Hello,

Our university rehabilitation club trains a pilot who has no force in his legs. We need a powered exoskeleton for the lower body that drives the hip, knee and ankle of both legs, so that he can rise from a sofa, walk and sit down again on our dry indoor course. Each one is made to measure. We expect to order one a year.

The pilot weighs 80 kg and has strong arms. He may push himself up on forearm crutches, which you should supply, and he must be able to steer without letting go of them. When he walks, the drives carry him: 0.2 m/s on the level, in steps of 0.4 m. Our therapist asks for 100 N m at peak and 30 N m lasting at every joint. The hip should go from 15 degrees back to 90 forward, the knee from nearly straight to 100 but never past straight, and the ankle 20 each way.

His measurements in mm: hip to knee 440, knee to ankle 430, ankle 82 above the underside of his shoe, calf 118 across, thigh about 145. The shoes are 280 long, 95 wide at the heel and 114 at the ball. Without crutches the machine may be 600 wide, to fit between the sofa's arms. With crutches it may weigh 40 kg.

Our chargers are for 48 V. Plan on a mean draw of 190 W for 2.5 hours.

A helper beside him, or some metres away, must be able to cut the motors, and the legs must not then drop him suddenly. Our ceiling tether must be able to hold man and machine. Fingers must stay out of the moving parts. If a joint fails we want to train again the next day, with few spares on the shelf.

The builder is a small general machine shop. It does no composite laminating, and heat treatment has to be sent out.

# The design

**What the pilot's weight asks of the joints**

Pilot and machine together may come to 80 + 37 = 117 kg, or 1,148 N. Standing with the shank 4 degrees forward puts the knee 430 x sin 4 = 30 mm ahead of the ankle. That is 34 N m on one leg, or 17 N m each on two. Rising is harder. With the thigh 28 degrees below level, the hips lie 440 x sin 62 = 388 mm behind the knees, and some 65 kg above them gives about 250 N m over both knees, or 125 each. The brief lets his arms help there, so I size the drives for walking and for the therapist's 100 N m.

Sideways, the shoe's middle is 82 mm from the body's middle and the thigh plane is 220. One-leg stance therefore bends the leg with 1,148 x 0.138 = 158 N m at the knee and hip. This load, more than motor torque, sizes the links.

**A drive that lies along the leg**

A motor, reducer and output bearing stacked on the joint axis would be about 100 mm wide. An actuator lying along the thigh is 66. The stack would take the machine from 520 to nearly 590 mm, close to the limit of 600. I choose a ball screw and slider-crank, whose housing also carries leg load.

The thigh sets the actuator's length. Hip and knee drives face each other in 440 mm. Each reaches 211.5 mm from its joint to its motor cap, which leaves 17 mm for a 12 mm end block.

A stronger knee drive would help in rising, but it needs a second set of spares. Six equal actuators need one. Only the stop plates inside, and where they sit, differ between hip, knee and ankle.

**Torque through the crank**

The frameless motor gives 0.7 N m lasting and 2.1 N m peak. On a 4 mm lead at 85 per cent, the peak is 2.1 x 2π x 0.85 / 0.004 = 2.8 kN. The 40 mm crank turns that into 112 N m in mid travel, rated at 110. Near the ends the effective lever shrinks to 22 mm and leaves 62 N m. The ankle uses only the middle of the stroke and keeps at least 94.

The load path has room: the screw holds 7.1 kN static, its support bearing 8.5 and the load cell 5. The link leans up to 22.5 degrees, so the carriage sees 2.8 x tan 22.5 = 1.2 kN against 2.84. The two joint bushes sit 57 mm apart, so the sideways moment loads each with 158 / 0.057 = 2.8 kN, against 19 kN static.

In a swing the knee straightens by 58 degrees in 0.6 s, which peaks near 3 rad/s. Through the ratio of 63 the motor turns at 190 rad/s, well within what 48 V allows.

**Ends of travel, and fingers**

The knee must not pass straight, so the stops are metal. At each end the nut block first squeezes a pair of buffers through 3 mm and then meets the horns of two 7075 plates inside the housing. The buffers take up the last 5 to 7 degrees. A printed shutter follows the crank's guard and stays across the housing's mouth when the guard slides away from it.

**No brake**

A power-off brake of 2 N m on the motor shaft would add about 30 mm, and the thigh has 17 between both drives. Instead, each carrier board shorts its motor's phases whenever the drive is off. I estimate that the knees then take 1.3 to 1.8 s to sink, still to be tested. This slows a fall but does not hold him up. Crutches and tether must do that. Reset must stay dead until a switch feels the tether hooked on. Its form and place have to be worked out with the club's own hooks, so that it feels both of them closed on their links.

**Straight thigh, stepped shank, bowed pelvis**

The thigh is straight, so it is a channel of 3 mm 5052, laser-cut and folded, open to the front for both actuators. The shank steps 45 mm inward from the thigh plane to the ankle plane, and the yoke runs round behind the pelvis and rises 70 mm. Welded boxes would lose their temper beside the joints and need heat treatment as well, with more pieces to fit. I sand-cast the two shanks and the yoke in A356 and send them out for T6 before machining. The quantity of one justifies a pattern but no die.

Counted on the safe side, the yoke's rear sees 1,148 x 0.152 = 174 N m in one-leg stance together with the full 158, about 235 in all. With walls of 6 mm over the crown and 4 beside it, my estimate is 88 MPa, and 123 with the hip's peak torque added, against a yield of 165. That margin of 1.3 is thin for a casting that bears a man, so the walls are 12 and 8. Over the crown, where the cable windows open the box, they are twice as thick but stand closer, 32 mm apart instead of 38: 123 / 2 x 38 / 32 = 73 MPa. Beside it the section is 1.5 times as strong: 123 / 1.5 = 82 MPa. The least margin against yield is then 2, still to be tested. Walking alone repeats 88 / 1.5 = 59 MPa, and sand-cast A356-T6 endures about 60, so fatigue has to be worked out before release.

**Joints that come apart**

Each crank ends in a tang that lies in a socket of the next link under a clamp plate. Four M6 screws at 10 kN, 15.4 mm from the middle of their pattern, hold 4 x 10 x 0.2 x 15.4 = 123 N m by friction. That is only a tenth above the peak, on an assumed friction of 0.2. Two 8 mm dowels with 0.1 mm of play catch a slip, at 112 / 18 = 6.2 kN each or 65 MPa in the casting, and let any actuator fit any socket.

**Under the shoe**

The upright stands outside the shoe, so the weight of man and machine can bend the plate sideways over 66 mm. Across the upright's 88 mm foot, 6 mm of plate gives 1,148 x 66 / 528 = 144 MPa. That is comfortable in 7075, which yields near 500, and thin for 5052, at 190.

**Holding the body**

Thigh cuffs are rolled sheet. Shin shells, heel cups and back rest are sintered nylon, which takes body shapes without tooling. Foam, rubber and webbing are cut flat. The shin bracket has three positions, 10 mm apart. The straps adjust at their buckles, and the links are made to his measurements.

**Other processes**

At six housings a year, milling from 7075 block is right. The two joint seats are bored in line, and the stator and bearing seats are cut together, before the bay is opened and the walls can spring. Flat pieces are laser-cut. Shafts and rings are turned.

**Supply, stops and cables**

A 48 V, 480 Wh bicycle battery gives 480 / 190 = 2.5 h. A wired button on the backpack and a radio receiver sit in series, and either one drops the contactor. Nothing restarts until reset is pressed. One 5 mm power cable and one 4 mm bus cable run down each leg inside the links, clamped beside the hip and knee and halfway down the shank, with covered windows at the plugs. Joystick and trigger sit in the right crutch's grip and command by radio.

**Assembly and service**

Each actuator is built and bench-tested alone. Cables are laid in the links, the actuators are screwed in and plugged through the windows, and then feet, shanks, thighs and yoke are joined. Harness and backpack follow. A spare actuator needs the failed joint's stop plates before it goes in. Hip plates would let a knee past straight, so the computer runs each newly fitted actuator slowly to both stops before he gets in, and keeps the drives off if its range is wrong.

**Check against the brief**

The model below still lacks the screw's new lead, the switch that feels the tether, the covers over folds and grease slots, longer horns for the knee, a larger battery and the helper's transmitter. All six hold up its release.

- Peak 100 N m: missed. 110 in mid travel, but 62 at the hip's ends, 77 with the knee straight, 63 with it fully bent, and 94 with the toes fully up. The screw's lead must go from 4 to 2 mm, with the drives capped at 110 N m and, to spare the load cell, 4.4 kN: with the hip 15 degrees back, the weakest place in the brief's range, the lever is 25 mm and gives 4.4 x 25 = 110, and at the hard stops 4.4 x 22 = 97. A nut must be found that carries this, and a runaway into the stops, in the present length and with the smaller balls of that lead; screw, stops, motor speed and the knees' sinking time then need new sums.
- Lasting 30 N m: missed at the ends. Rated at 33 in mid travel, down to 33 x 22 / 40 = 18 at the hip's ends. The new lead makes it 36.
- Hip: met, 26 back to 104 forward, of which 19 to 97 is clear of the buffers.
- Knee: missed at straight, otherwise 0 to 120. The horns meet 0.07 mm late, 0.15 degrees past straight, and the dowels' play over 18 mm adds 0.3. The knee's rear plates need longer horns.
- Ankle: met, 30 each way, about 25 clear of the buffers.
- Pilot of 80 kg, rising, sitting down, walking speed and step: to be tested. The ankle can carry the weight of man and machine only 82 to 96 mm ahead of its axis, depending on its angle, so a hard push-off leans on the crutches. The computer's gait keeps his weight within 82 mm, which leaves a margin once the new lead gives 96 at every angle.
- Measurements and shoes: met, 440 and 430 between joints, 95 - 13 = 82 under the ankle, 118 at the calf, 144 in foam at the thigh, and for the shoe 294 long, 96 and 115 wide.
- Width: met, 520 mm over the screw heads.
- Mass: met as drawn, 37 kg with crutches against 40. The larger battery and the covers must fit in the 3 kg left.
- Battery: not shown. 190 x 2.5 = 475 Wh leaves 1% of the rated 480 and nothing for ageing, so a larger 48 V battery must go in.
- Steering from the crutch: met.
- Cutting the motors: met beside him, by the wired button. From afar it needs a hand-held transmitter for the radio receiver, which isn't in the model yet.
- No sudden drop: missed as long as reset works without the tether. The knees' slow sinking is still to be tested.
- Tether: to be tested. Lifting people halves an eye's rating. An M8 eye, rated at 140 kg in a straight pull, would keep only 70, so both are M12, rated at 340 and thus 170 for people, above the 117 kg of man and machine. Their pear links are of 8 mm wire, and the yoke's bosses are 34 mm wide to match. The belt, cuffs and straps that hold him in still have to be proved for hanging and for a drop.
- Fingers: missed at the grease slots, and at the folds behind hip and knee and in front of the ankle. The housing's mouth is shut over the whole range. Its 6 mm grease slot lies 8 mm above the moving carriage, where ISO 13857 asks for 10, and needs a cover. Each fold needs an elastic cover that is still taut when the fold has closed, and a probe must press on it there. The cover's cut, its stretch over the whole swing and its hold on both links have to be worked out.
- Next-day repair: to be tested.

Some further weak spots remain. The hip cannot move sideways, so balance comes from the crutches; the club must still say whether that suits him. Another pilot needs new links. The crank has no sealing boots, which suits only a dry hall.

design.py (build123d, millimetres) builds the pieces and their assembly, and ends with product, the parts list, where each made piece names the folder of its shop programs. Its other words: bodies: what moves as one, the first standing still; joins: how the copies of a body hold; joints: a tree, each at 0 in the pose drawn; stops: copies that meet at the end of a range; loops: pins that close a linkage; couples: gears, screws, belts and cables; followers: pushed along until they touch; springs: their two ends; cables: drawn only; order: each copy with the way it comes from, and how far; show: about six seconds of the product at work; beside: lies by the product; bends: pressed aside as the other moves; carries: the load of its use; yearly: how many are made in a year; spec: the ratings, loads, sizes and flows of such a product; drives: what moves each axis; tools: tool points with their payload; balances: it walks, flies, swims or balances; unit: two parts of one bought reducer or screw. Part 1 of 5:

FILE: design.py
"""Powered lower-body exoskeleton: six equal ball-screw and slider-crank actuators drive hip, knee and ankle of both legs."""

import math
from collections import namedtuple
from functools import cache

from build123d import *


# ---------------------------------------------------------------- skeleton and pose
THIGH_LENGTH, SHANK_LENGTH, ANKLE_HEIGHT = 440, 430, 95
HIP_PLANE, ANKLE_PLANE, SHOE_PLANE = 220, 175, 82  # from the middle of the body
SHANK_LEAN, THIGH_LEAN, PELVIS_LEAN, TORSO_LEAN = 11.5, 62, 2, 20
ANKLE_NEUTRAL = 50  # the ankle actuator's angle when the shank is square to the sole
TRAVEL, HIP_PAST_STRAIGHT, KNEE_TRAVEL, ANKLE_TRAVEL = 130, 8, 120, 30
RECLINE, BACK_AT = 12, 110  # with his hips on their axis the pilot's spine lies so many degrees behind the back frame, and his back so far behind the axis
JOINT_ANGLE = {"hip": 90 - THIGH_LEAN - PELVIS_LEAN, "knee": THIGH_LEAN + SHANK_LEAN, "ankle": ANKLE_NEUTRAL + SHANK_LEAN}
# Each actuator's swing between its hard stops. The pilot's spine leans 6 degrees on the yoke, so his hip goes from 104 of flexion to 26 of extension.
SWING = {"hip": (-HIP_PAST_STRAIGHT, TRAVEL - HIP_PAST_STRAIGHT), "knee": (0, KNEE_TRAVEL), "ankle": (ANKLE_NEUTRAL - ANKLE_TRAVEL, ANKLE_NEUTRAL + ANKLE_TRAVEL)}

# ---------------------------------------------------------------- actuator: x from the joint to the motor, y toward the flat side, z along the joint
MOUTH, HOUSING_END, HOUSING_BACK, HOUSING_FLAT, HOUSING_HALF, HOUSING_CHAMFER = -22, 207.5, -8, 75, 33, 17
HOUSING_SHOULDER = HOUSING_FLAT - HOUSING_CHAMFER
LOBE, MOTOR_START, MOTOR_BACK = 18, 175, 7
SEAM_AT, SEAM_D, SEAM_DEPTH = 144.5, 1.5, 0.3  # the line between linkage case and motor case
BAY_HALF, BAY_TOP, CHANNEL_HALF, RAIL_SEAT, BULKHEAD, BAY_CORNER = 26, 61, 17, 70, 176.5, 9.5
LINK_SCREWS = [(57, 24), (106, 4), (131, 24)]
STOP_SCREWS = [(-12, 27), (-12, 47)]
TIE_AT, TIE_D, TIE_LENGTH = (30, 3), 8, 2 * BAY_HALF - 0.05
GREASE_SLOT = (85, 143, 13.5, 6)  # from, to, off centre, width
FRONT_HOLES = [-12 + 12.5 * k for k in range(13)]
BUFFER_SCREWS, RAIL_SCREWS = FRONT_HOLES[1:3], FRONT_HOLES[4::2]
SCREW_AXIS, CRANK_RADIUS, CRANK_START, LINK_LENGTH = 42, 40, 50, 95
SCREW_D, SCREW_LEAD, SCREW_TIP, JOURNAL_D = 12, 4, 72, 6
BALL_NUT_D, BALL_NUT_LENGTH, FLANGE_D, FLANGE_FLATS, FLANGE_T, FLANGE_PCD = 24, 28, 40, 25, 6, 32  # compact 12 x 4 nut
PAIR_START, PAIR_D, PAIR_WIDTH, BOSS_D, BOSS_END = 178.5, 24, 15, 29, 199  # two-row ball screw support bearing 0624
PAIR_END = PAIR_START + PAIR_WIDTH
RING_THREAD, RING_PITCH, RING_RELIEF, RING_BORE = 25, 0.75, 1.2, 18.5  # M25 x 0.75, tapped 2 mm deeper than the ring's thread goes
STATOR_D, STATOR_BORE, STACK_START, STACK_LENGTH, WINDING, ROTOR_BORE, AIR_GAP = 60, 43, 185, 16, 4.5, 33, 0.6
STATOR_SEAT, MOTOR_FLOOR, MOTOR_NOTCH = STATOR_D + 0.05, STACK_START - WINDING - 1, (7, 12)  # bonded; the notch's length and width
HUB_START, HUB_WEB, HUB_END, HUB_BORE = 182.5, 200, 205, 30.2
SCREW_END, MAGNET_D, MAGNET_T, KEY, KEYWAY = 208.5, 5, 2, 2, 2.04
HOLDER_D, HOLDER_T, HOLDER_SPIGOT, HOLDER_SOCKET, SENSOR_GAP = 8, 4, 2.96, 3, 1.2  # brass keeps the motor's magnet off the steel
HUB_SEAT, HUB_COLLAR, HUB_EYE, SPACER_D, SPACER_BORE = ROTOR_BORE - 0.04, 36, JOURNAL_D + 0.02, 12, JOURNAL_D + 0.2
RING_EYE, RING_NOSE, RING_EDGE, SHAFT_EDGE = 17, (PAIR_D - 0.2, 2), 0.3, 0.6  # the nose's diameter and length
CAP_T, MOTOR_CAP_SCREWS = 4, [(y, s * z) for y, z in ((14, 27), (56.5, 29.7)) for s in (1, -1)]
MOTOR_ENCODER_D, MOTOR_ENCODER_SCREWS = 14, (-12, 12)
SHAFT_D, SHAFT_HALF, BEARING_D, BEARING_WIDTH, BEARING_FLANGE, BEARING_COLLAR = 15, 30.5, 17, 6.5, 1, 23  # flanged composite bush to ISO 3547
SHAFT_SEAT, CAP_D, PLUG_T = SHAFT_D - 0.02, 28, 1.2  # the shaft slides into crank and bushes by hand
BEARING_FACE = BAY_HALF - BEARING_FLANGE
CAP_SEAT, CAP_LOBE, CAP_LOBE_R, CAP_SCREW = BEARING_FACE + BEARING_WIDTH, (17, 8), 8, (17.5, 10)
LEAD_GROOVE = ((4, 5), (52, -10), 3)  # for the joint encoder's lead: from, to, width
CRANK_HALF, HUB_R, HUB_NOSE, HUB_FLAT, PIN_BOSS_R, PIN_D, EYE_SLOT, SLOT_FLOOR = 15, 11, 10.5, 10, 9, 8, 15.2, 12
HUB_HALF = BEARING_FACE - 0.1
NECK_FACE, TANG_END, TANG_BACK, TANG_FRONT = -30, -62, 6, 44
TANG_SCREWS = [(x, y) for x in (-38, -53) for y in (11.5, 38.5)]  # M6, set to 10 kN each: they hold the joint's peak torque by friction on the socket's floor
TANG_DOWELS, DOWEL_LENGTH, DOWEL_PLAY, TANG_PLAY, TANG_NIP = [(-37, 25), (-55, 25)], 30, 0.1, 0.2, 0.3  # the dowels stop a slip, any tang goes over them, and the socket's walls only guide
GUARD_R, GUARD_RIM, GUARD_HALF, GUARD_SCREW = 58, 2.5, 18.5, (7, 29)
GUARD_NOSE, GUARD_CHIN = 22, 13  # about the crank pin, and above the joint's axis: clear of fork and cheek tie
SHUTTER_GAP, SHUTTER_RIM, SHUTTER_CHEEK, SHUTTER_LAP, SHUTTER_EYE = 0.5, 2, 1.5, 10, 14
SHUTTER_R, SHUTTER_HALF = GUARD_R + SHUTTER_GAP + SHUTTER_RIM, GUARD_HALF + SHUTTER_GAP + SHUTTER_CHEEK
SHUTTER_SPAN, SHUTTER_OUT = (CRANK_START + 3, 118), 56  # its edges on the crank, and the joint's angle from which it stays behind in the mouth
PEG_AT, PEG_D, PEG_LENGTH = 22, 4, 2.5  # the shutter's stop, which also takes its spring
SPRING_WIRE, SPRING_R, SPRING_PITCH, SPRING_TURNS, SPRING_WIND = 0.7, 11.8, 0.9, 4, 180  # turns, less the angle between its legs; degrees wound up with the shutter out
STOP_T, STOP_EDGE, STOP_SINK, REAR_STOP_SCREWS = 5, 5, 2.3, (32, 52)
STOP_FRONT, STOP_LOW, REAR_STOP_LOW, STOP_HORN = -18, 19, 26, (53.5, 58)  # each plate's horn is the hard stop
# Each buffer stands proud of its horn by its stroke, so that it works inside the swing. A pair takes a runaway, the rotor's 6 J and 2.8 kN of thrust, with about 6 kN
BUFFER_LENGTH, BUFFER_STROKE, BUFFER_SPAN = 12, 3, (30, 52)
RAIL_START, RAIL_LENGTH, RAIL_W, RAIL_H, GUIDE_H, CARRIAGE_W, CARRIAGE_L = 28, 120, 12, 8, 13, 27, 34.7  # miniature rail, size 12
RAIL_SHOULDER = 1  # the datum edge that the rail is pushed against
CARRIAGE_SCREWS = [(x, z) for x in (-7.5, 7.5) for z in (-10, 10)]
BLOCK_NOSE, BLOCK_STEP, BLOCK_FACE, BLOCK_HALF, BLOCK_EARS, BLOCK_BOTTOM = -12, 11, 24, 13, BAY_HALF - 0.5, -12  # from the trunnions
BLOCK_TOP, BLOCK_SLOT, TRUNNION_LENGTH = RAIL_SEAT - GUIDE_H - SCREW_AXIS, 6.6, 18
FLANGE_SCREWS = [(FLANGE_PCD / 2 * math.sin(math.radians(a)), FLANGE_PCD / 2 * math.cos(math.radians(a))) for a in (30, 150, 210, 330)]
FORK_HALF, FORK_INSIDE, FORK_R, FORK_EYE, BRIDGE_START, BRIDGE_END, BUSH_D = 18.6, 14.1, 8.5, 10, -66, -53, 10
CLIP_SIZE, FORK_CLIP, BOARD_CLIP = (8, 8, 4), -42, -27  # for the load cell's lead
PLATE_START, PLATE_END, PLATE_T, PLATE_NOTCH = 64, 156, 2, (126, 16)  # the notch bares the sockets: from, half width
PLATE_SCREWS = [(x, z) for x in (72, 148) for z in (-29.5, 29.5)]
BOARD_MIDDLE, BOARD_LENGTH, BOARD_WIDTH, BOARD_T, DRIVE_SIZE = 110, 100, 50, 1.6, (35, 30, 12)
BOARD_SCREWS = [(x, y) for x in (-23, 23) for y in (-21, 21)]
# Power and bus enter each carrier on its plus side and leave on its minus side, all at the motor's end
LANES, BUS_SOCKET, CELL_SOCKET = {"power": 17.4, "motor": 0, "bus": 11, "encoder": -18, "motor encoder": -8}, 27.5, (-38, 13)
DRIVE_PINS, DRIVE_PIN_D = [(-14.5, 2.5), (-14.5, -2.5), *[(14.5, LANES["motor"] + 3.5 * k) for k in (-1, 0, 1)]], 1.6  # supply and phases
TRUNKS = {"power": (5, 1), "bus": (4, -1)}  # the cables down each leg: diameter, and the side on which each runs
RELIEF_AT, RELIEF_WIDTH, RELIEF_HEIGHT, RELIEF_HALF, RELIEF_BITE = 42, 8, 8, 16, 0.3  # their clamps
SERVICE_WINDOW, COVER_SCREWS, COVER_RIM, COVER_T = (130, 200, -17, 17), (122, 208), 6, 2  # in the link, under each drive's plugs
BLOCK_T, END_SCREWS = 12, (12, 42)  # the end block behind the motor
MIDDLE = THIGH_LENGTH / 2

# ---------------------------------------------------------------- links
LINK_START, LINK_BACK, THIGH_WALL, LINK_BEND = 35, -17, 3, 7
CAST_WALL, POCKET_END = 4, 237  # the pocket runs on past the end block by a cutter's radius
NECK_DEPTH, NECK_OUTSIDE, NECK_INSIDE, NECK_CORNER, CLAMP_T = 50, 17, 27, 8, 3
SHANK_OFFSET = HIP_PLANE - ANKLE_PLANE
SHANK_BACK, SHANK_BACK_CORNER, SHANK_SLIT = 74, 24, (125, -5.5, 5)  # slit: end, middle, width
CRANKED_BACK, CRANKED_FRONT, CRANKED_SIDE = (255, 345), (252, 332), (252, 352)  # where the neck steps over
SHANK_WINDOW, YOKE_WINDOW, PORT_WINDOW, EDGING_T = (322, 356, 31, 49), (-104, -73, -9, 9), (-20, 20, -9, 9), 1.5  # for the cables: from, to, and across
YOKE_REAR, YOKE_TURN, YOKE_RISE, YOKE_CROWN, TETHER_AT = -152, 60, 70, 55, -118
YOKE_ARM = HIP_PLANE + (NECK_OUTSIDE - NECK_INSIDE) / 2
TETHER_SEAT, YOKE_PORT = 53, 85
ARM_WALL, CROWN_WALL, CROWN_TAPER = 8, 12, (190, 220)  # the yoke's wall in the arms and over the crown, and where it thickens, from the hip
GUARD_LENGTH, VENT_D, VENT_PITCH, GUARD_T = 150, 16, 21, 2

# ---------------------------------------------------------------- foot: x forward from the ankle, y outward from the shoe's middle, z up
SOLE_T, FOOT_T, HEEL_AT, TOE_AT, HEEL_R, TOE_R = 5, 6, -18, 174, 59, 54
FOOT_TOP = SOLE_T + FOOT_T
UPRIGHT_SCREWS = [(x, w) for x in (-8, 48) for w in (-14, 6)]
CUP_HALF, CUP_BALL, CUP_FLARE, CUP_WALL, CUP_RIM = 48, 57.5, 85, 6, 48  # inside, at the heel and from CUP_FLARE forward; the front cheeks' height
CUP_SCREWS = [(x, s * y) for x, y in ((-8, 53), (86, 61)) for s in (1, -1)]
PLATE_BALL, INSOLE_T = 69, 2
BINDING_AT, BINDING_PIVOT, BINDING_SPRING, BINDING_T = 105, 33, 78, 3

# ---------------------------------------------------------------- cuffs
CUFF_R, CUFF_T, CUFF_HEIGHT, LINING_T, WEBBING_T = 82.5, 5, 130, 8, 2
CUFF_FRONT, CUFF_SLOT, CUFF_SPACER = 62, (50, 55, 52), (4, 48.5, 90, 3)  # slot: from, to, length; spacer: from, to, length, thickness
SEWN_GAP, SEWN_LENGTH = 0.1, 40  # a strap's fixed end goes round a bar and is box-stitched back on itself, so the loop is captive
TAIL, BELT_TAIL, LOOP_CLOSING = 65, 90, 35  # a free end goes round its ladder lock's bar and comes back under the lip, with so much to pull on
BELT_WASHER, BELT_SPIGOT, BELT_BORE = (30, 2), (8, 1.5), 5.5  # diameter and length; the spigot is shorter than the webbing is thick, so the flange clamps it
SHIN_CENTRE, CALF_R, SHIN_WRAP = (10, 102), 59, 52  # the calf's middle, behind the line from knee to ankle and inward of it; the shell's angle to each side
SHIN_T, SHIN_FROM, SHIN_TO, SHIN_LIP, SHIN_CORNER, SHIN_SEAT, BRACKET_T = 6, 195, 345, (8, 14), 20, -94, 6  # the lip flares so far out over such a height
SHIN_R = CALF_R + LINING_T + SHIN_T
SHIN_BOX, SHIN_BOX_WALL, SHIN_BOX_FRONT = (24, 46), 6, 10  # the open box between bracket and shell: width and height
SHIN_SCREWS, SHIN_STRAP_AT, BRACKET_STEPS = (-13, 13), 274, (-10, 0, 10)  # the bracket is set fore and aft by its row of holes

# ---------------------------------------------------------------- torso: x forward from the hips, y up the spine, z to the right
STAY, STAY_WIDTH, STAY_BEND, STAY_APART = 20, 20, 60, 45
STAY_PATH = [(-212, 12), (-212, 185), (-280, 253), (-280, 570)]
STAY_FOOT_SCREWS, BELT_AT, FRAME_SCREWS = (30, 54), 128, (330, 560)
YOKE_SEAT, PANEL_BACK = STAY_PATH[0][0] + STAY / 2, STAY_PATH[-1][0] + STAY / 2
PANEL_T, PANEL_FROM, PANEL_TO, PANEL_HALF, PAD_T, PAD_TO, PAD_TOP, PAD_HALF, PAD_NECK = 3, 280, 612, 138, 20, 522, 600, 96, 34
PANEL_FACE, CORD_D, CORD_HOLE = PANEL_BACK + PANEL_T, 8, (345, 122)
REST_WALL, REST_SCREWS = 3, [(y, z) for y in (345, 510) for z in (-78, 78)]  # the wedge under the back pad
BELT_FRONT, BELT_HALF, BELT_CORNER, BELT_PAD_T, BELT_PAD_SPAN = 105, 164, 100, 12, (-65, 45)  # the pad's edges, from the belt's middle
HIP_BAND_AT, HIP_BAND_WIDTH = -52, 25  # a second band along the pad, under the belt
LUMBAR_DEPTH, LUMBAR_SIZE, LUMBAR_WALL = 48, (124, 80), 4  # the block that brings the belt forward to the pilot's back
SHOULDER_PAD_T, SHOULDER_APART, SHOULDER_SPLAY, CHEST_FRONT, STERNUM_AT = 8, 78, 7, 16, 432
SHOULDER_WIDTH, LOWER_WIDTH, KEEPER_WIDTH, KEEPERS_AT = 60, 25, 18, (115, 190)  # two bands lie across each shoulder strap
SHOULDER_TOP, LOWER_BAR, STRAP_BAR, STRAP_SLOT, LOOP_R = 584, 303, 12, 4, 7.2  # the panel's bars for the shoulder strap and the lower strap
PACK_FRONT, PACK_SEAM, PACK_REAR, PACK_FROM, PACK_TO, PACK_HALF, PACK_CORNER, PACK_WALL = PANEL_BACK - STAY, -330, -475, 160, 615, 140, 40, 3
LID_SCREW_AT, LIP_INSET, LID_BOSS_INSET, TRAY_SEAT, TRAY_T = -337, PACK_WALL + 0.6, PACK_WALL + 0.1, -303, 3
LID_RIM = (15, 2)  # the band round the lid's mouth: width, height
LID_SCREWS = [((LID_SCREW_AT, y, s * PACK_HALF), (0, 0, s)) for y in (255, 520) for s in (1, -1)] + [((LID_SCREW_AT, PACK_TO, 0), (0, 1, 0)), ((LID_SCREW_AT, PACK_FROM, 0), (0, -1, 0))]
TRAY_TOP, TRAY_SCREWS = TRAY_SEAT - TRAY_T, [(240, -110), (290, 110), (575, 85), (578, 0)]
UNITS = {  # on the tray: middle (y, z), size (y, z, height), screws about the middle
    "Battery cradle": ((410, -72), (310, 70, 10), [(y, z) for y in (-120, 120) for z in (-12, 12)]),
    "Computer": ((515, 48), (95, 125, 45), [(y, z) for y in (-25, 25) for z in (-50, 50)]),
    "Bus junction": ((410, 40), (55, 100, 26), [(0, -35), (0, 35)]),
    "Converter": ((335, 22), (55, 75, 24), [(-15, -25), (15, 5)]),
    "Stop receiver": ((340, 95), (60, 40, 22), [(-20, 0), (20, 0)]),
    "Contactor": ((213, -62), (42, 56, 58), [(0, -20), (0, 20)]),
    "Shunt regulator": ((418, 106), (84, 26, 32), [(-30, 0), (30, 0)]),
    "Logic fuse block": ((452, 15), (22, 50, 24), [(0, -15), (0, 15)]),
    "Command radio": ((576, 40), (22, 60, 14), [(0, -20), (0, 20)]),
}
BATTERY_SIZE, BATTERY_KEY = (310, 88, 78), (-368, 500)  # its key switch and charging socket face a slot in the lid
CRADLE_LUGS, LUG_LENGTH, BATTERY_SLIDE = (-110, 0, 110), 18, 20  # the battery slides so far up its keyholes, and then lifts off
POWER_BOARD_AT, POWER_BOARD_SIZE, POWER_STANDOFF = (237, 35), (110, 80), 10
POWER_SCREWS = [(x, y) for x in (-50, 50) for y in (-35, 35)]
FAN_AT, FAN_SIZE, FAN_PITCH, STOP_AT, RESET_AT = (515, 45), 60, 50, (-410, 262), (-410, 310)
PORT_AT, PORT_T, TRUNK_APART, PORTS = -315, 7, 3.2, {1: 42, -1: 8}  # a gland for each leg's cables in the backpack's floor
POWER_SOCKETS = {"battery": (-30, 25), "contactor": (-45, 0), "coil": (-44, -22), "converter": (0, 32), "receiver": (40, 24), "button": (44, 5),
                 "reset": (20, 34), "status": (44, -10), "shunt": (33, -22)}

# ---------------------------------------------------------------- crutch: z up the shaft from the middle of its foot, x forward
CRUTCH_FOOT, CRUTCH_LEAN, CRUTCH_SPLAY, TIP_R = (-590, 500), 10.5, 6, 25
LOWER_TUBE, UPPER_TUBE = (22, 2, 15, 680), (25, 1.4, 540, 1197)  # diameter, wall, from, to
CRUTCH_RIVETS = {"length": 560, "holder": 865, "grip": 960, "cuff": 1187}
GRIP_AT, GRIP_D, GRIP_REACH, SLEEVE_D = 995, 34, 160, 39
HOLDER_FROM, HOLDER_TO, BANK_SIZE, FINGER_SLOT = 720, 880, (24, 62, 140), (825, 20)  # the slot's foot and width
MOUNT_FROM, MOUNT_TO, ARM_PIVOT, LUG_R, LUG_HALF, EAR_INSIDE, EAR_OUTSIDE = 1177, 1200, 1215, 10, 6, 7, 13  # the cuff's hinge
ARM_CUFF_AT, ARM_CUFF_R, ARM_CUFF_HEIGHT = (70, 25), 56, 75  # from the pivot
ARM_CUFF_TILT, ARM_CUFF_SWING = 45, (5, 50)
TIES_AT, TIE_BAND, LEAD_SIDE = (1040, 1075), (4.8, 1.3), 240  # two cable ties hold the grip's lead to this side of its sleeve
CLAMP_AT, CLAMP_HALF, CLAMP_REBATE, CLAMP_SCREWS = 1145, 17.5, (-15, 9.5), [(x, z) for x in (-21, 21) for z in (-20, 0, 20)]
SCREEN_AT, SCREEN_BOX, SCREEN_SEAM = (-152, -20, 1090), (150, 100, 62), 40
SCREEN_HALF, PANE_HALF, BEZEL_T, GASKET_T = (60, 38), (55, 33), 3, 2
SCREEN_FLOOR, SCREEN_PORTS, SCREEN_PORT_D, SCREEN_LEAD = 4, {"power": (-10, -32), "controls": (52, -20)}, 12, 4
SCREEN_LID_SCREWS = [(x, y) for x in (-67, 67) for y in (-42, 42)]

# ---------------------------------------------------------------- helpers
UP, DOWN = (Align.CENTER, Align.CENTER, Align.MIN), (Align.CENTER, Align.CENTER, Align.MAX)
X, Y, Z = Vector(1, 0, 0), Vector(0, 1, 0), Vector(0, 0, 1)
LEAD_IN, MILLED_CORNER = 0.4, 5.5
PITCH = {3: 0.5, 4: 0.7, 5: 0.8, 6: 1, 8: 1.25, 12: 1.75}
Holes = namedtuple("Holes", "kind d depth way points")  # kind: drill, ream and tap (through), blind ream, blind tap, flat (bottomed), sink (90 degrees)
Band = namedtuple("Band", "start heading moves thickness")  # the middle line of a bent strip: lengths, and (angle, radius) turns to the left


def polar(radius, angle):
    return Vector(radius * math.cos(math.radians(angle)), radius * math.sin(math.radians(angle)))


def facing(point, way):
    return Plane(point, z_dir=way).location


def block(xs, ys, zs, mode=Mode.ADD):
    with Locations((sum(xs) / 2, sum(ys) / 2, sum(zs) / 2)):
        Box(*(abs(b - a) for a, b in (xs, ys, zs)), mode=mode)


def rod(point, way, d, length, mode=Mode.ADD):
    with Locations(facing(point, way)):
        Cylinder(d / 2, length, align=UP, mode=mode)


def cut_holes(patterns):
    for kind, d, depth, way, points in patterns:
        with Locations(*[facing(p, way) for p in points]):
            if kind == "sink":
                Cone(d / 2, 0.5, d / 2 - 0.5, align=UP, mode=Mode.SUBTRACT)
            else:
                Cylinder(d / 2, depth, align=UP, mode=Mode.SUBTRACT)
            if "ream" in kind:
                Cone(d / 2 + LEAD_IN, d / 2 - LEAD_IN, 2 * LEAD_IN, align=UP, mode=Mode.SUBTRACT)
            if kind == "blind tap":
                Cylinder(round(d - PITCH[d], 1) / 2, depth + 2 * PITCH[d], align=UP, mode=Mode.SUBTRACT)


def rounded(*corners):
    """A flat outline through corners (x, y) or (x, y, radius)."""
    with BuildSketch(mode=Mode.PRIVATE) as outline:
        points = [c[:2] for c in corners]
        turn = sum(a[0] * b[1] - a[1] * b[0] for a, b in zip(points, points[1:] + points[:1]))
        Polygon(*(points if turn > 0 else points[::-1]), align=None)
        for corner in corners:
            if len(corner) > 2 and corner[2]:
                fillet(outline.vertices().sort_by_distance(corner[:2])[0], corner[2])
    return outline.sketch


def turned(*profile):
    """A ring or disc about z from its half section (radius, z)."""
    with BuildPart(mode=Mode.PRIVATE) as body:
        with BuildSketch(Plane.XZ):
            add(rounded(*profile))
        revolve(axis=Axis.Z)
    return body.part


def sleeve(bore, d, length, edge=0.0):
    if not edge:
        return turned((bore / 2, 0), (d / 2, 0), (d / 2, length), (bore / 2, length))
    return turned((bore / 2, 0), (d / 2 - edge, 0), (d / 2, edge), (d / 2, length - edge), (d / 2 - edge, length), (bore / 2, length))


def band_through(corners, thickness):
    """The band along corners (x, y, radius), from the first point to the last."""
    legs = [Vector(*b[:2]) - Vector(*a[:2]) for a, b in zip(corners, corners[1:])]
    headings = [math.degrees(math.atan2(leg.Y, leg.X)) for leg in legs]
    moves = [legs[0].length]
    for corner, leg, before, after in zip(corners[1:], legs[1:], headings, headings[1:]):
        angle = (after - before + 180) % 360 - 180
        setback = corner[2] * math.tan(math.radians(abs(angle)) / 2)
        moves[-1:] = [moves[-1] - setback, (angle, corner[2]), leg.length - setback]
    return Band(corners[0][:2], headings[0], [move for move in moves if isinstance(move, tuple) or move > 0.001], thickness)


def looped(bar, corners):
    """Webbing that begins with a sewn loop, clockwise round a bar, and runs on along the corners."""
    reach, closing, ease, layer = Vector(*corners[0][:2]) - Vector(*bar), 25, 10, WEBBING_T + SEWN_GAP
    heading = math.degrees(math.atan2(reach.Y, reach.X) - math.asin(LOOP_R / reach.length))
    leaves, slant = Vector(*bar) + polar(LOOP_R, heading + 90), polar(1, closing)
    back = (LOOP_R * (1 + slant.X) - ease * (1 - slant.X) - layer) / slant.Y
    tail = leaves + polar((LOOP_R + ease) * slant.Y + back * slant.X + SEWN_LENGTH, heading) + polar(layer, heading - 90)
    run = band_through([(leaves.X, leaves.Y), *corners], WEBBING_T)
    return Band((tail.X, tail.Y), heading + 180, [SEWN_LENGTH, (closing, ease), back, (-180 - closing, LOOP_R), *run.moves], WEBBING_T)


def stretches(band):
    """Each straight or turn of a band, with the point and heading at its start, middle and end."""
    point, heading = Vector(*band.start), band.heading
    for move in band.moves:
        if isinstance(move, tuple):
            angle, radius = move
            side = math.copysign(90, angle)
            centre = point + polar(radius, heading + side)
            marks = [(centre - polar(radius, heading + side + angle * f), heading + angle * f) for f in (0, 0.5, 1)]
        else:
            marks = [(point + polar(move * f, heading), heading) for f in (0, 0.5, 1)]
        yield move, marks
        point, heading = marks[-1]


def reversed_band(band):
    point, heading = list(stretches(band))[-1][1][-1]
    return Band((point.X, point.Y), heading + 180, [(-move[0], move[1]) if isinstance(move, tuple) else move for move in band.moves[::-1]], band.thickness)


def loop_slant(radius):
    """The straight on which webbing comes down from a bar on to itself, and how far past the bar it lands."""
    slant = polar(1, LOOP_CLOSING)
    straight = (2 * radius * slant.X - WEBBING_T - SEWN_GAP) / slant.Y
    return straight, 2 * radius * slant.Y + straight * slant.X


def turned_back(band, side, radius, tail, flat=0):
    """Webbing whose start is taken round a bar on its left (side 1) or right, along the bar's flat, and laid back on itself.
    tail: the length that lies on it, or the moves of an end that stands off."""
    straight, reach = loop_slant(radius)
    round_bar = [(-side * 180, radius), flat, (-side * LOOP_CLOSING, radius)] if flat else [(-side * (180 + LOOP_CLOSING), radius)]
    laid, left = (tail, 0) if isinstance(tail, list) else ([], tail)
    for move in [band.moves[0] - flat - reach, *band.moves[1:]]:
        if left < 0.5:
            break
        if isinstance(move, tuple):
            over = move[1] - side * math.copysign(WEBBING_T + SEWN_GAP, move[0])
            run = min(left, math.radians(abs(move[0])) * over)
            laid.append((math.copysign(math.degrees(run / over), move[0]), over))
        else:
            run = min(left, move)
            laid.append(run)
        left -= run
    end = reversed_band(Band(band.start, band.heading + 180, [*round_bar, straight, (side * LOOP_CLOSING, radius), *laid], WEBBING_T))
    return end._replace(moves=end.moves + band.moves)


def bent(band, width):
    """The band as a solid, its width along z."""
    with BuildPart(mode=Mode.PRIVATE) as strip:
        with BuildSketch():
            with BuildLine():
                ends = []
                for side in (90, -90):
                    runs = [(move, [p + polar(band.thickness / 2, h + side) for p, h in marks]) for move, marks in stretches(band)]
                    for move, points in runs:
                        ThreePointArc(*points) if isinstance(move, tuple) else Line(points[0], points[2])
                    ends.append((runs[0][1][0], runs[-1][1][2]))
                for pair in zip(*ends):
                    Line(*pair)
            make_face()
        extrude(amount=width / 2, both=True)
    return strip.part


def ramp(x, span, ease=14):
    """Rises from 0 to 1 along the span, with rounded knees."""
    knee = lambda t: 0 if t < -ease else t if t > ease else (t + ease) ** 2 / (4 * ease)
    return (knee(x - span[0]) - knee(x - span[1])) / (span[1] - span[0])


# ================================================================ actuator, made pieces
CRANK_PIN = polar(CRANK_RADIUS, CRANK_START)


def linkage(angle):
    """The trunnions' distance from the joint, and the link's slope."""
    pin = polar(CRANK_RADIUS, CRANK_START + angle)
    slope = math.asin((SCREW_AXIS - pin.Y) / LINK_LENGTH)
    return pin.X + LINK_LENGTH * math.cos(slope), math.degrees(slope)


def stop_faces(joint):
    """Where the nut block meets the rear plates' horns at the start of this joint's swing, and the front ones at its end."""
    start, end = (linkage(angle)[0] for angle in SWING[joint])
    return math.ceil(10 * (start + BLOCK_FACE)) / 10, math.floor(10 * (end + BLOCK_NOSE)) / 10


HORN_LENGTH = BUFFER_LENGTH - BUFFER_STROKE
# The rear plates' screws; hip and knee share theirs, and each housing has the holes for all, under its link
REAR_STOP = {joint: stop_faces(like)[0] + HORN_LENGTH + STOP_EDGE for joint, like in (("hip", "hip"), ("knee", "hip"), ("ankle", "ankle"))}
REAR_STOP_HOLES = [(x, y) for x in sorted(set(REAR_STOP.values())) for y in REAR_STOP_SCREWS]


def actuator_section(back, grow=0.0):
    """Across the actuator, in y and z: flat side, two chamfers, two cheeks."""
    half, flat, lean = HOUSING_HALF + grow, HOUSING_FLAT + grow, grow * math.tan(math.radians(22.5))
    shoulder, edge = HOUSING_SHOULDER + lean, HOUSING_HALF - HOUSING_CHAMFER + lean
    return rounded((back, -half), (shoulder, -half), (flat, -edge), (flat, edge), (shoulder, half), (back, half))


def cap_outline(grow=0.0):
    with BuildSketch(mode=Mode.PRIVATE) as eight:
        Circle(CAP_D / 2 + grow)
        with Locations(CAP_LOBE):
            Circle(CAP_LOBE_R + grow)
        waist = [v for v in eight.vertices() if abs(Vector(v).length - CAP_D / 2 - grow) < 0.01 and abs((Vector(v) - Vector(CAP_LOBE)).length - CAP_LOBE_R - grow) < 0.01]
        fillet(waist, 3.5 - grow)
    return eight.sketch


def lead_groove():
    start, end, width = Vector(LEAD_GROOVE[0]), Vector(LEAD_GROOVE[1]), LEAD_GROOVE[2]
    with BuildSketch(mode=Mode.PRIVATE) as groove:
        SlotCenterPoint((start + end) / 2, end, width)
    return groove.sketch


WALL = HOUSING_HALF - BAY_HALF
HOUSING_HOLES = [
    *[Holes("tap", 5, WALL, -s * Z, [(x, y, s * HOUSING_HALF) for x, y in LINK_SCREWS]) for s in (1, -1)],
    *[Holes(kind, d, depth, -s * Z, [(x, y, s * HOUSING_HALF) for x, y in STOP_SCREWS]) for s in (1, -1) for kind, d, depth in (("drill", 4.5, WALL), ("flat", 8, 2))],
    *[Holes(kind, d, depth, -s * Z, [(x, y, s * HOUSING_HALF) for x, y in REAR_STOP_HOLES]) for s in (1, -1) for kind, d, depth in (("drill", 4.5, WALL), ("flat", 8, STOP_SINK))],
    *[Holes("drill", 4.5, WALL, -s * Z, [(*TIE_AT, s * HOUSING_HALF)]) for s in (1, -1)],
    Holes("tap", 3, WALL, Z, [(*CAP_SCREW, -HOUSING_HALF)]),
    *[Holes(kind, d, depth, -Y, [(x, HOUSING_FLAT, 0) for x in FRONT_HOLES]) for kind, d, depth in (("drill", 3.4, HOUSING_FLAT - RAIL_SEAT), ("flat", 6, 2))],
    Holes("blind tap", 3, 7, Y, [(x, HOUSING_BACK, z) for x, z in PLATE_SCREWS]),
    Holes("blind tap", 3, 6, -X, [(HOUSING_END, y, z) for y, z in MOTOR_CAP_SCREWS]),
]
KEY_HOLES = [Holes("drill", 4, HOUSING_END - BULKHEAD, -X, [(HOUSING_END, SCREW_AXIS + y, z) for y, z in FLANGE_SCREWS])]  # for the key of the ball nut's screws
SEAM_LIFT = SEAM_D / 2 - SEAM_DEPTH


def rail_floor():
    """The channel's last millimetre, which leaves a shoulder along one side of the rail."""
    turn = RAIL_START + BAY_CORNER
    return Plane.XZ.offset(-RAIL_SEAT) * rounded((MOUTH - 20, -CHANNEL_HALF), (turn, -CHANNEL_HALF, BAY_CORNER), (turn, -RAIL_W / 2), (BULKHEAD, -RAIL_W / 2, BAY_CORNER),
                                                 (BULKHEAD, CHANNEL_HALF, BAY_CORNER), (MOUTH - 20, CHANNEL_HALF))


def seam_path():
    """The middle line of the seam's round groove, over one chamfer, the flat side and the other chamfer."""
    lean, edge = SEAM_LIFT * math.tan(math.radians(22.5)), HOUSING_HALF - HOUSING_CHAMFER
    half = [(HOUSING_FLAT + SEAM_LIFT, edge + lean), (HOUSING_SHOULDER + SEAM_LIFT + lean - 1, HOUSING_HALF + 1)]
    return [Vector(SEAM_AT, y, s * z) for s in (1, -1) for y, z in half[::-s]]


def housing_profile():
    return rounded((MOUTH, HOUSING_FLAT), (MOUTH, -9, 6), (-12, -LOBE, 14), (9, -LOBE, 18), (25, HOUSING_BACK, 14), (160, HOUSING_BACK, 6),
                   (MOTOR_START, MOTOR_BACK, 12), (HOUSING_END, MOTOR_BACK), (HOUSING_END, HOUSING_FLAT))


def make_housing():
    with BuildPart() as housing:
        extrude(housing_profile(), HOUSING_HALF, both=True)
        extrude(Plane.YZ.offset(MOUTH - 1) * actuator_section(-LOBE - 1), HOUSING_END - MOUTH + 2, dir=X, mode=Mode.INTERSECT)
        for half, top in ((BAY_HALF, BAY_TOP), (CHANNEL_HALF, RAIL_SEAT - RAIL_SHOULDER)):  # bay for the linkage and channel for the rail
            with BuildSketch(Plane.XZ.offset(-top)):
                add(rounded((MOUTH - 1, -half), (BULKHEAD, -half, BAY_CORNER), (BULKHEAD, half, BAY_CORNER), (MOUTH - 1, half)))
            extrude(amount=top + LOBE + 1, mode=Mode.SUBTRACT)
        extrude(rail_floor(), RAIL_SHOULDER, dir=-Y, mode=Mode.SUBTRACT)
        with Locations(facing((0, SCREW_AXIS, 0), X)):  # stator seat, room for the windings, and the boss of the screw's bearings
            floor, seat, core = MOTOR_FLOOR, STATOR_SEAT / 2, (RING_THREAD - RING_PITCH) / 2
            add(turned((0, BULKHEAD), (RING_BORE / 2, BULKHEAD), (RING_BORE / 2, PAIR_START), (PAIR_D / 2, PAIR_START), (PAIR_D / 2, PAIR_END - RING_RELIEF),
                       (core, PAIR_END - RING_RELIEF), (core, PAIR_END), (RING_THREAD / 2, PAIR_END), (RING_THREAD / 2, BOSS_END),
                       (BOSS_D / 2, BOSS_END), (BOSS_D / 2, floor), (STATOR_D / 2 - 1, floor), (STATOR_D / 2 - 1, STACK_START), (seat, STACK_START),
                       (seat, HOUSING_END - LEAD_IN), (seat + LEAD_IN, HOUSING_END), (0, HOUSING_END)), mode=Mode.SUBTRACT)
        block((HOUSING_END - MOTOR_NOTCH[0], HOUSING_END), (MOTOR_BACK, SCREW_AXIS - 20), (-MOTOR_NOTCH[1] / 2, MOTOR_NOTCH[1] / 2), Mode.SUBTRACT)  # the motor's leads leave here
        Cylinder(BEARING_D / 2, 2 * HOUSING_HALF, mode=Mode.SUBTRACT)
        rod((0, 0, HOUSING_HALF), -Z, CAP_D, PLUG_T, Mode.SUBTRACT)
        extrude(Plane.XY.offset(-CAP_SEAT) * cap_outline(), HOUSING_HALF - CAP_SEAT, dir=-Z, mode=Mode.SUBTRACT)
        extrude(Plane.XY.offset(-HOUSING_HALF) * lead_groove(), 2.5, dir=Z, mode=Mode.SUBTRACT)
        with BuildSketch(Plane.XZ.offset(-HOUSING_FLAT)):
            with Locations(((GREASE_SLOT[0] + GREASE_SLOT[1]) / 2, GREASE_SLOT[2])):
                SlotOverall(GREASE_SLOT[1] - GREASE_SLOT[0], GREASE_SLOT[3])
        extrude(amount=HOUSING_FLAT - RAIL_SEAT, mode=Mode.SUBTRACT)
        cut_holes(HOUSING_HOLES + KEY_HOLES)
        for start, end in zip(seam_path(), seam_path()[1:]):
            way = (end - start).normalized()
            rod(start - way, way, SEAM_D, (end - start).length + 2, Mode.SUBTRACT)
    return housing.part


MOTOR_CAP_HOLES = [
    Holes("drill", 3.4, CAP_T, X, [(HOUSING_END, y, z) for y, z in MOTOR_CAP_SCREWS]),
    Holes("tap", 3, CAP_T + 1, X, [(HOUSING_END - 1, SCREW_AXIS, z) for z in MOTOR_ENCODER_SCREWS]),
]


def make_motor_cap():
    with BuildPart() as cap:
        extrude(Plane.YZ.offset(HOUSING_END) * actuator_section(MOTOR_BACK), CAP_T, dir=X)
        rod((HOUSING_END, SCREW_AXIS, 0), -X, STATOR_D - 0.05, 1)  # spigot in the stator's seat
        chamfer(cap.faces().sort_by(Axis.X)[0].edges(), LEAD_IN)
        rod((HOUSING_END - 1, SCREW_AXIS, 0), X, MOTOR_ENCODER_D + 0.1, CAP_T + 1, Mode.SUBTRACT)
        cut_holes(MOTOR_CAP_HOLES)
    return cap.part


ENCODER_CAP_HOLES = [Holes(kind, d, CAP_T, Z, [(*CAP_SCREW, -CAP_SEAT - CAP_T)]) for kind, d in (("drill", 3.4), ("sink", 6.8))]
CAP_ROOM = (17, 2.8)  # for the joint encoder


def make_encoder_cap():
    with BuildPart() as cap:
        extrude(Plane.XY.offset(-CAP_SEAT) * cap_outline(-0.06), CAP_T, dir=-Z)
        rod((0, 0, -CAP_SEAT), -Z, *CAP_ROOM, Mode.SUBTRACT)
        extrude(Plane.XY.offset(-CAP_SEAT) * lead_groove(), 1.5, dir=-Z, mode=Mode.SUBTRACT)
        cut_holes(ENCODER_CAP_HOLES)
    return cap.part


def make_bearing_plug():
    with BuildPart() as plug:
        Cylinder(CAP_D / 2 - 0.1, PLUG_T, align=UP)
    return plug.part


CRANK_HOLES = [
    Holes("ream", SHAFT_D, 2 * HUB_HALF, -Z, [(0, 0, HUB_HALF)]),
    Holes("flat", 8, HUB_R - HUB_FLAT, Y, [(0, -HUB_R, 0)]),
    Holes("drill", 4.5, HUB_FLAT - SHAFT_D / 2 + 0.5, Y, [(0, -HUB_FLAT, 0)]),
    Holes("ream", PIN_D - 0.02, 2 * CRANK_HALF, -Z, [(CRANK_PIN.X, CRANK_PIN.Y, CRANK_HALF)]),
    Holes("drill", 6.6, 2 * CRANK_HALF, -Z, [(x, y, CRANK_HALF) for x, y in TANG_SCREWS]),
    Holes("ream", PIN_D + DOWEL_PLAY, 2 * CRANK_HALF, -Z, [(x, y, CRANK_HALF) for x, y in TANG_DOWELS]),
    Holes("drill", 20, 2 * CRANK_HALF, -Z, [(-8, 27, CRANK_HALF)]),
    *[Holes("blind tap", 3, 7.5, -s * Z, [(*GUARD_SCREW, s * CRANK_HALF)]) for s in (1, -1)],
]


def make_crank():
    """Hub and crank arm in one with the tang that lies in the next link; drawn at straight."""
    with BuildPart() as crank:
        with BuildSketch() as side:
            waist, top = polar(6.5, CRANK_START - 90), CRANK_PIN + polar(PIN_BOSS_R, 75)
            add(rounded((TANG_END, TANG_BACK, 6), (-5, TANG_BACK), (waist.X, waist.Y), ((CRANK_PIN + waist).X, (CRANK_PIN + waist).Y), (top.X, top.Y),
                        (top.X - (TANG_FRONT - top.Y) / math.tan(math.radians(15)), TANG_FRONT), (TANG_END, TANG_FRONT, 6)))
            Circle(HUB_R)
            with Locations(CRANK_PIN):
                Circle(PIN_BOSS_R)
            for corner in ((-10, TANG_BACK), waist + polar(9, CRANK_START), CRANK_PIN + waist - polar(6, CRANK_START)):
                fillet(side.vertices().sort_by_distance(corner)[0], MILLED_CORNER)
        extrude(amount=CRANK_HALF, both=True)
        Cylinder(HUB_NOSE, 2 * HUB_HALF)  # runs on the bushes' flanges
        block((SLOT_FLOOR, 2 * CRANK_RADIUS), (-HUB_R, TANG_FRONT), (-EYE_SLOT / 2, EYE_SLOT / 2), Mode.SUBTRACT)
        cut_holes(CRANK_HOLES)
    return crank.part


SHAFT_HOLES = [Holes("tap", 4, SHAFT_SEAT, Y, [(0, -SHAFT_SEAT / 2, 0)])]


def make_joint_shaft():
    """Of non-magnetic steel, for the encoder's magnet in its end; a cross screw holds it in the crank"""
    r, seat = SHAFT_SEAT / 2, MAGNET_D / 2 + 0.05
    with BuildPart() as shaft:
        add(turned((0, -SHAFT_HALF), (r - SHAFT_EDGE, -SHAFT_HALF), (r, SHAFT_EDGE - SHAFT_HALF), (r, SHAFT_HALF - SHAFT_EDGE), (r - SHAFT_EDGE, SHAFT_HALF),
                   (seat, SHAFT_HALF), (seat, SHAFT_HALF - MAGNET_T), (0, SHAFT_HALF - MAGNET_T)))
        cut_holes(SHAFT_HOLES)
    return shaft.part


def sector(radius, start, end):
    with BuildSketch(mode=Mode.PRIVATE) as slice_:
        Circle(radius)
        add(rounded((0, 0), *[tuple(polar(2 * radius, angle))[:2] for angle in (start, (start + end) / 2, end)]), mode=Mode.INTERSECT)
    return slice_.sketch


def make_joint_guard():
    """Shuts the crank pin in, and ends where the link needs room. The step on each cheek drives the shutter home as the joint straightens."""
    gap = 0.3
    with BuildPart() as guard:
        with BuildSketch():
            with Locations(CRANK_PIN):
                Circle(GUARD_NOSE)
            add(rounded((0, GUARD_CHIN), (GUARD_R, GUARD_CHIN), (GUARD_R, GUARD_R), (0, GUARD_R)), mode=Mode.INTERSECT)
            far = polar(2 * GUARD_R, CRANK_START)
            add(rounded((0, 0), (far.X, far.Y), (NECK_FACE + 0.5, far.Y), (NECK_FACE + 0.5, TANG_BACK), (-10, TANG_BACK)))
            Circle(GUARD_R, mode=Mode.INTERSECT)
            Circle(HUB_R + 0.5, mode=Mode.SUBTRACT)
        extrude(amount=SHUTTER_HALF, both=True)
        for s in (1, -1):
            with BuildSketch(Plane.XY.offset(s * GUARD_HALF)):
                add(sector(SHUTTER_R, 0, SHUTTER_SPAN[1]))
                Circle(SHUTTER_EYE + SHUTTER_GAP)
            extrude(amount=s * (SHUTTER_HALF - GUARD_HALF), mode=Mode.SUBTRACT)
        Cylinder(GUARD_R - GUARD_RIM, 2 * CRANK_HALF + gap, mode=Mode.SUBTRACT)
        extrude(sector(SHUTTER_R, 0, CRANK_START + 1), EYE_SLOT / 2, both=True, mode=Mode.SUBTRACT)  # for the load cell
        cut_holes([Holes(kind, d, GUARD_HALF - CRANK_HALF, -s * Z, [(*GUARD_SCREW, s * GUARD_HALF)]) for s in (1, -1) for kind, d in (("drill", 3.4), ("sink", 6.8))])
    return guard.part


PEG_ANGLE = math.degrees(math.asin((STOP_LOW - PEG_D / 2) / PEG_AT)) - SHUTTER_OUT


def shutter_half(side):
    """Turns on the crank's hub and rides on the guard, until its peg meets the front stop plate. It then stays across the mouth, and the guard slides out from under it.
    The two halves are bonded at a lap in the rim."""
    inside, middle, peg = GUARD_R + SHUTTER_GAP, SHUTTER_R - SHUTTER_RIM / 2, polar(PEG_AT, PEG_ANGLE)
    lap = (middle + 0.05, SHUTTER_R) if side > 0 else (inside, middle - 0.05)
    with BuildPart() as half:
        with BuildSketch(Plane.XY.offset(side * SHUTTER_HALF)):
            add(sector(SHUTTER_R, *SHUTTER_SPAN))
            Circle(SHUTTER_EYE)
            SlotCenterPoint(peg / 2, peg, PEG_D + 2)
            Circle(HUB_NOSE + 0.25, mode=Mode.SUBTRACT)
        extrude(amount=-side * SHUTTER_CHEEK)
        for (small, large), end in (((inside, SHUTTER_R), SHUTTER_LAP / 2), (lap, -SHUTTER_LAP / 2)):
            with BuildSketch(Plane.XY.offset(side * SHUTTER_HALF)):
                add(sector(large, *SHUTTER_SPAN))
                Circle(small, mode=Mode.SUBTRACT)
            extrude(amount=side * (end - SHUTTER_HALF))
        rod(peg + Z * side * SHUTTER_HALF, side * Z, PEG_D, PEG_LENGTH)
    return half.part


def make_shutter_half():
    return shutter_half(1)


def make_shutter_cover():
    return shutter_half(-1)


def spring_leg(centre, d, hand):
    """The angle at which a leg leaves the coil, and the leg's tip; it leaves with the clock (hand -1) or against it, and its outer side bears on a round post."""
    beside = SPRING_R + (d + SPRING_WIRE) / 2
    angle = math.degrees(math.atan2(centre.Y, centre.X) - hand * math.acos(beside / centre.length))
    return angle, polar(SPRING_R, angle) + polar(math.sqrt(centre.length ** 2 - beside ** 2) + d / 2, angle + 90 * hand)


def spring_legs(shutter):
    """The leg on the shutter's peg and the leg on the cheek tie, with the shutter at this angle; and the turns between them."""
    (start, moving), (end, fixed) = spring_leg(polar(PEG_AT, PEG_ANGLE + shutter), PEG_D, -1), spring_leg(Vector(TIE_AT), TIE_D, 1)
    turns, low = SPRING_TURNS + (end - start) / 360, SHUTTER_HALF + SPRING_WIRE / 2 + 0.1
    return start, turns, moving + Z * low, fixed + Z * (low + turns * SPRING_PITCH)


def make_shutter_spring(shutter):
    """Round the crank's hub, as fitted: it draws the shutter out with 28 to 38 N mm"""
    start, turns, moving, fixed = spring_legs(shutter)
    coil = Helix(SPRING_PITCH, turns * SPRING_PITCH, SPRING_R, (0, 0, moving.Z)).rotate(Axis.Z, start)
    with BuildPart() as spring:
        with BuildSketch(Plane(coil @ 0, z_dir=coil % 0)):
            Circle(SPRING_WIRE / 2)
        sweep(path=coil, is_frenet=True)
        for end, tip in zip(spring.faces().filter_by(GeomType.PLANE).sort_by(Axis.Z), (moving, fixed)):
            extrude(end, (tip - end.center()).length, dir=tip - end.center())
    return spring.part


FRONT_STOP_HOLES = [Holes("tap", 4, STOP_T, -Z, [(x, y, STOP_T) for x, y in STOP_SCREWS])]
STOP_HOLES = [Holes("tap", 4, STOP_T, -Z, [(0, y, STOP_T) for y in REAR_STOP_SCREWS])]

def stop_plate(heel, low, tip, holes):
    """From its heel to the seat of its buffer, with the horn beside the buffer"""
    seat = tip - math.copysign(HORN_LENGTH, tip - heel)
    with BuildPart() as plate:
        extrude(rounded((heel, low, 1), (seat, low, 1), (seat, STOP_HORN[0], 1), (tip, STOP_HORN[0]), (tip, STOP_HORN[1], 1), (heel, STOP_HORN[1], 1)), STOP_T)
        cut_holes(holes)
    return plate.part


def front_stop_plate(joint):
    """Slid in at the mouth; its length sets the end of the joint's swing."""
    return stop_plate(STOP_FRONT, STOP_LOW, stop_faces(joint)[1], FRONT_STOP_HOLES)


def rear_stop_plate(joint):
    """Behind the nut block; its place, and for the knee its length too, sets the start of the joint's swing."""
    return stop_plate(STOP_EDGE, REAR_STOP_LOW, stop_faces(joint)[0] - REAR_STOP[joint], STOP_HOLES)


def make_hip_stop_plate():
    return front_stop_plate("hip")


def make_knee_stop_plate():
    return front_stop_plate("knee")


def make_ankle_stop_plate():
    return front_stop_plate("ankle")


def make_stop_plate():  # for hip and ankle
    return rear_stop_plate("hip")


def make_knee_rear_plate():
    return rear_stop_plate("knee")


def make_stop_buffer():
    with BuildPart() as buffer:
        block((0, BUFFER_LENGTH), BUFFER_SPAN, (0, STOP_T))
    return buffer.part


TIE_HOLES = [Holes("blind tap", 4, 12, -s * Z, [(0, 0, s * TIE_LENGTH / 2)]) for s in (1, -1)]


def make_cheek_tie():
    """Holds the housing's cheeks together beside the joint, against the side thrust on the bushes."""
    with BuildPart() as tie:
        Cylinder(TIE_D / 2, TIE_LENGTH)
        cut_holes(TIE_HOLES)
    return tie.part


BUFFER_HOLES = [Holes("tap", 3, RAIL_H, -Y, [(x, RAIL_SEAT, 0) for x in BUFFER_SCREWS])]


def make_slide_buffer():  # keeps the carriage on its rail until the stop plates are in, and fingers out of the channel
    with BuildPart() as buffer:
        block((MOUTH, RAIL_START - 0.5), (RAIL_SEAT - RAIL_H, RAIL_SEAT), (0.5 - CHANNEL_HALF, CHANNEL_HALF - 0.5))
        fillet(buffer.edges().filter_by(Axis.Y), 1)
        cut_holes(BUFFER_HOLES)
    return buffer.part


NUT_BLOCK_HOLES = [
    *[Holes("blind ream", PIN_D - 0.02, TRUNNION_LENGTH, -s * Z, [(0, 0, s * BLOCK_EARS)]) for s in (1, -1)],
    Holes("drill", SCREW_D + 1, BLOCK_FACE - BLOCK_NOSE, -X, [(BLOCK_FACE, 0, 0)]),
    Holes("drill", 3.4, BLOCK_TOP - BLOCK_BOTTOM, Y, [(x, BLOCK_BOTTOM, z) for x, z in CARRIAGE_SCREWS]),
    Holes("blind tap", 3, 7.5, -X, [(BLOCK_FACE, y, z) for y, z in FLANGE_SCREWS]),
]


def make_nut_block():
    """Each arm of the fork lies in a slot, so that its pin is held at both ends: on a floor inside, and by the housing's cheek outside"""
    with BuildPart() as body:
        block((BLOCK_NOSE, BLOCK_FACE), (BLOCK_BOTTOM, BLOCK_TOP), (-BLOCK_EARS, BLOCK_EARS))
        for s in (1, -1):
            block((BLOCK_NOSE, BLOCK_STEP), (BLOCK_BOTTOM, BLOCK_TOP), (s * BLOCK_HALF, s * (BLOCK_HALF + BLOCK_SLOT)), Mode.SUBTRACT)
        cut_holes(NUT_BLOCK_HOLES)
    return body.part


FORK_HOLES = [Holes("ream", BUSH_D, 2 * FORK_HALF, -Z, [(0, 0, FORK_HALF)]), Holes("tap", 8, BRIDGE_END - BRIDGE_START, X, [(BRIDGE_START, 0, 0)])]


def make_link_fork():  # straddles the screw, so that the link pushes through its axis; its bridge is sized for fatigue, about 100 MPa in one-leg stance
    with BuildPart() as fork:
        with BuildSketch() as side:
            add(rounded((BRIDGE_START, -FORK_R), (0, -FORK_R), (0, FORK_R), (BRIDGE_START, FORK_R)))
            Circle(FORK_EYE)
            fillet(side.vertices().filter_by_position(Axis.X, -FORK_EYE, -1), 2 * FORK_EYE)
        extrude(amount=FORK_HALF, both=True)
        with BuildSketch(Plane.XZ):
            add(rounded((BRIDGE_END, -FORK_INSIDE, MILLED_CORNER), (2 * FORK_EYE, -FORK_INSIDE), (2 * FORK_EYE, FORK_INSIDE), (BRIDGE_END, FORK_INSIDE, MILLED_CORNER)))
        extrude(amount=FORK_EYE, both=True, mode=Mode.SUBTRACT)
        cut_holes(FORK_HOLES)
    return fork.part


KEYWAY_TO = JOURNAL_D / 2 + 1


def make_rotor_hub():  # a cup that reaches back over the screw's bearings
    seat, bore, shoulder = HUB_SEAT / 2, HUB_EYE / 2, STACK_START - 1
    with BuildPart() as hub:
        add(turned((HUB_BORE / 2, HUB_START), (HUB_COLLAR / 2, HUB_START), (HUB_COLLAR / 2, shoulder), (seat, shoulder), (seat, HUB_END - 0.5), (seat - 0.5, HUB_END),
                   (bore, HUB_END), (bore, HUB_WEB), (HUB_BORE / 2, HUB_WEB)))
        block((0, KEYWAY_TO), (-KEYWAY / 2, KEYWAY / 2), (HUB_WEB, HUB_END), Mode.SUBTRACT)  # DIN 6885, D10
    return hub.part


def make_hub_spacer():
    with BuildPart() as spacer:
        add(sleeve(SPACER_BORE, SPACER_D, HUB_WEB - PAIR_END))
    return spacer.part


def make_magnet_holder():
    spigot, head, seat = HOLDER_SPIGOT / 2, HOLDER_D / 2, MAGNET_D / 2 + 0.05
    with BuildPart() as holder:
        add(turned((0, 0.5 - HOLDER_SOCKET), (spigot - 0.3, 0.5 - HOLDER_SOCKET), (spigot, 0.8 - HOLDER_SOCKET), (spigot, 0), (head, 0), (head, HOLDER_T),
                   (seat, HOLDER_T), (seat, HOLDER_T - MAGNET_T), (0, HOLDER_T - MAGNET_T)))
    return holder.part


RING_HOLES = [Holes("drill", 1.5, 2, -Z, [(s * 10, 0, BOSS_END) for s in (1, -1)])]


def make_bearing_ring():  # clamps the outer rings; two holes for a pin spanner
    r, nose, step = RING_THREAD / 2, RING_NOSE[0] / 2, PAIR_END + RING_NOSE[1]
    with BuildPart() as ring:
        add(turned((RING_EYE / 2, PAIR_END), (nose, PAIR_END), (nose, step), (r - RING_EDGE, step), (r, step + RING_EDGE), (r, BOSS_END), (RING_EYE / 2, BOSS_END)))
        cut_holes(RING_HOLES)
    return ring.part


PLATE_STANDOFFS = [Holes("drill", 4.2, PLATE_T, Z, [(x, y, 0) for x, y in BOARD_SCREWS])]


def make_drive_plate():
    """Shuts the bay and carries the drive's heat into the housing"""
    start, half = PLATE_NOTCH[0] - BOARD_MIDDLE, PLATE_NOTCH[1]
    with BuildPart() as plate:
        with BuildSketch():
            RectangleRounded(PLATE_END - PLATE_START, 2 * HOUSING_HALF - 0.6, 2)
            add(rounded((start, -half, 4), (BOARD_LENGTH, -half), (BOARD_LENGTH, half), (start, half, 4)), mode=Mode.SUBTRACT)
        extrude(amount=PLATE_T)
        cut_holes([Holes("drill", 3.4, PLATE_T, Z, [(x - BOARD_MIDDLE, z, 0) for x, z in PLATE_SCREWS]), *PLATE_STANDOFFS])
    return plate.part


def make_cable_clamp():
    """One of two like halves; screwed tight on each other, they bite into both sheaths"""
    with BuildPart() as half:
        block((-RELIEF_WIDTH / 2, RELIEF_WIDTH / 2), (-RELIEF_HEIGHT, 0), (-RELIEF_HALF, RELIEF_HALF))
        cut_holes([Holes("drill", d, RELIEF_WIDTH, X, [(-RELIEF_WIDTH / 2, RELIEF_BITE, hand * LANES["bus"])]) for d, hand in TRUNKS.values()])
        cut_holes([Holes("drill", 4.5, RELIEF_HEIGHT, -Y, [(0, 0, 0)])])
    return half.part


def board(length, width, screws, pins=()):
    with BuildPart() as pcb:
        with BuildSketch():
            Rectangle(length, width)
            with Locations(*screws):
                Circle(1.6, mode=Mode.SUBTRACT)
        extrude(amount=BOARD_T)
        if pins:
            cut_holes([Holes("drill", DRIVE_PIN_D, BOARD_T, Z, [(x, y, 0) for x, y in pins])])
    return pcb.part


def make_carrier_board():
    return board(BOARD_LENGTH, BOARD_WIDTH, BOARD_SCREWS, DRIVE_PINS)


def make_clamp_plate():
    with BuildPart() as plate:
        extrude(rounded((TANG_END, 1, 3), (NECK_FACE - 0.2, 1, 3), (NECK_FACE - 0.2, NECK_DEPTH - 1, 3), (TANG_END, NECK_DEPTH - 1, 3)), CLAMP_T)
        cut_holes([Holes("drill", 6.6, CLAMP_T, Z, [(x, y, 0) for x, y in TANG_SCREWS])])
    return plate.part


# ================================================================ actuator, bought units; none of their insides is drawn
def make_stator():
    with BuildPart() as stack:
        add(sleeve(STATOR_BORE, STATOR_D, STACK_LENGTH))
    return stack.part
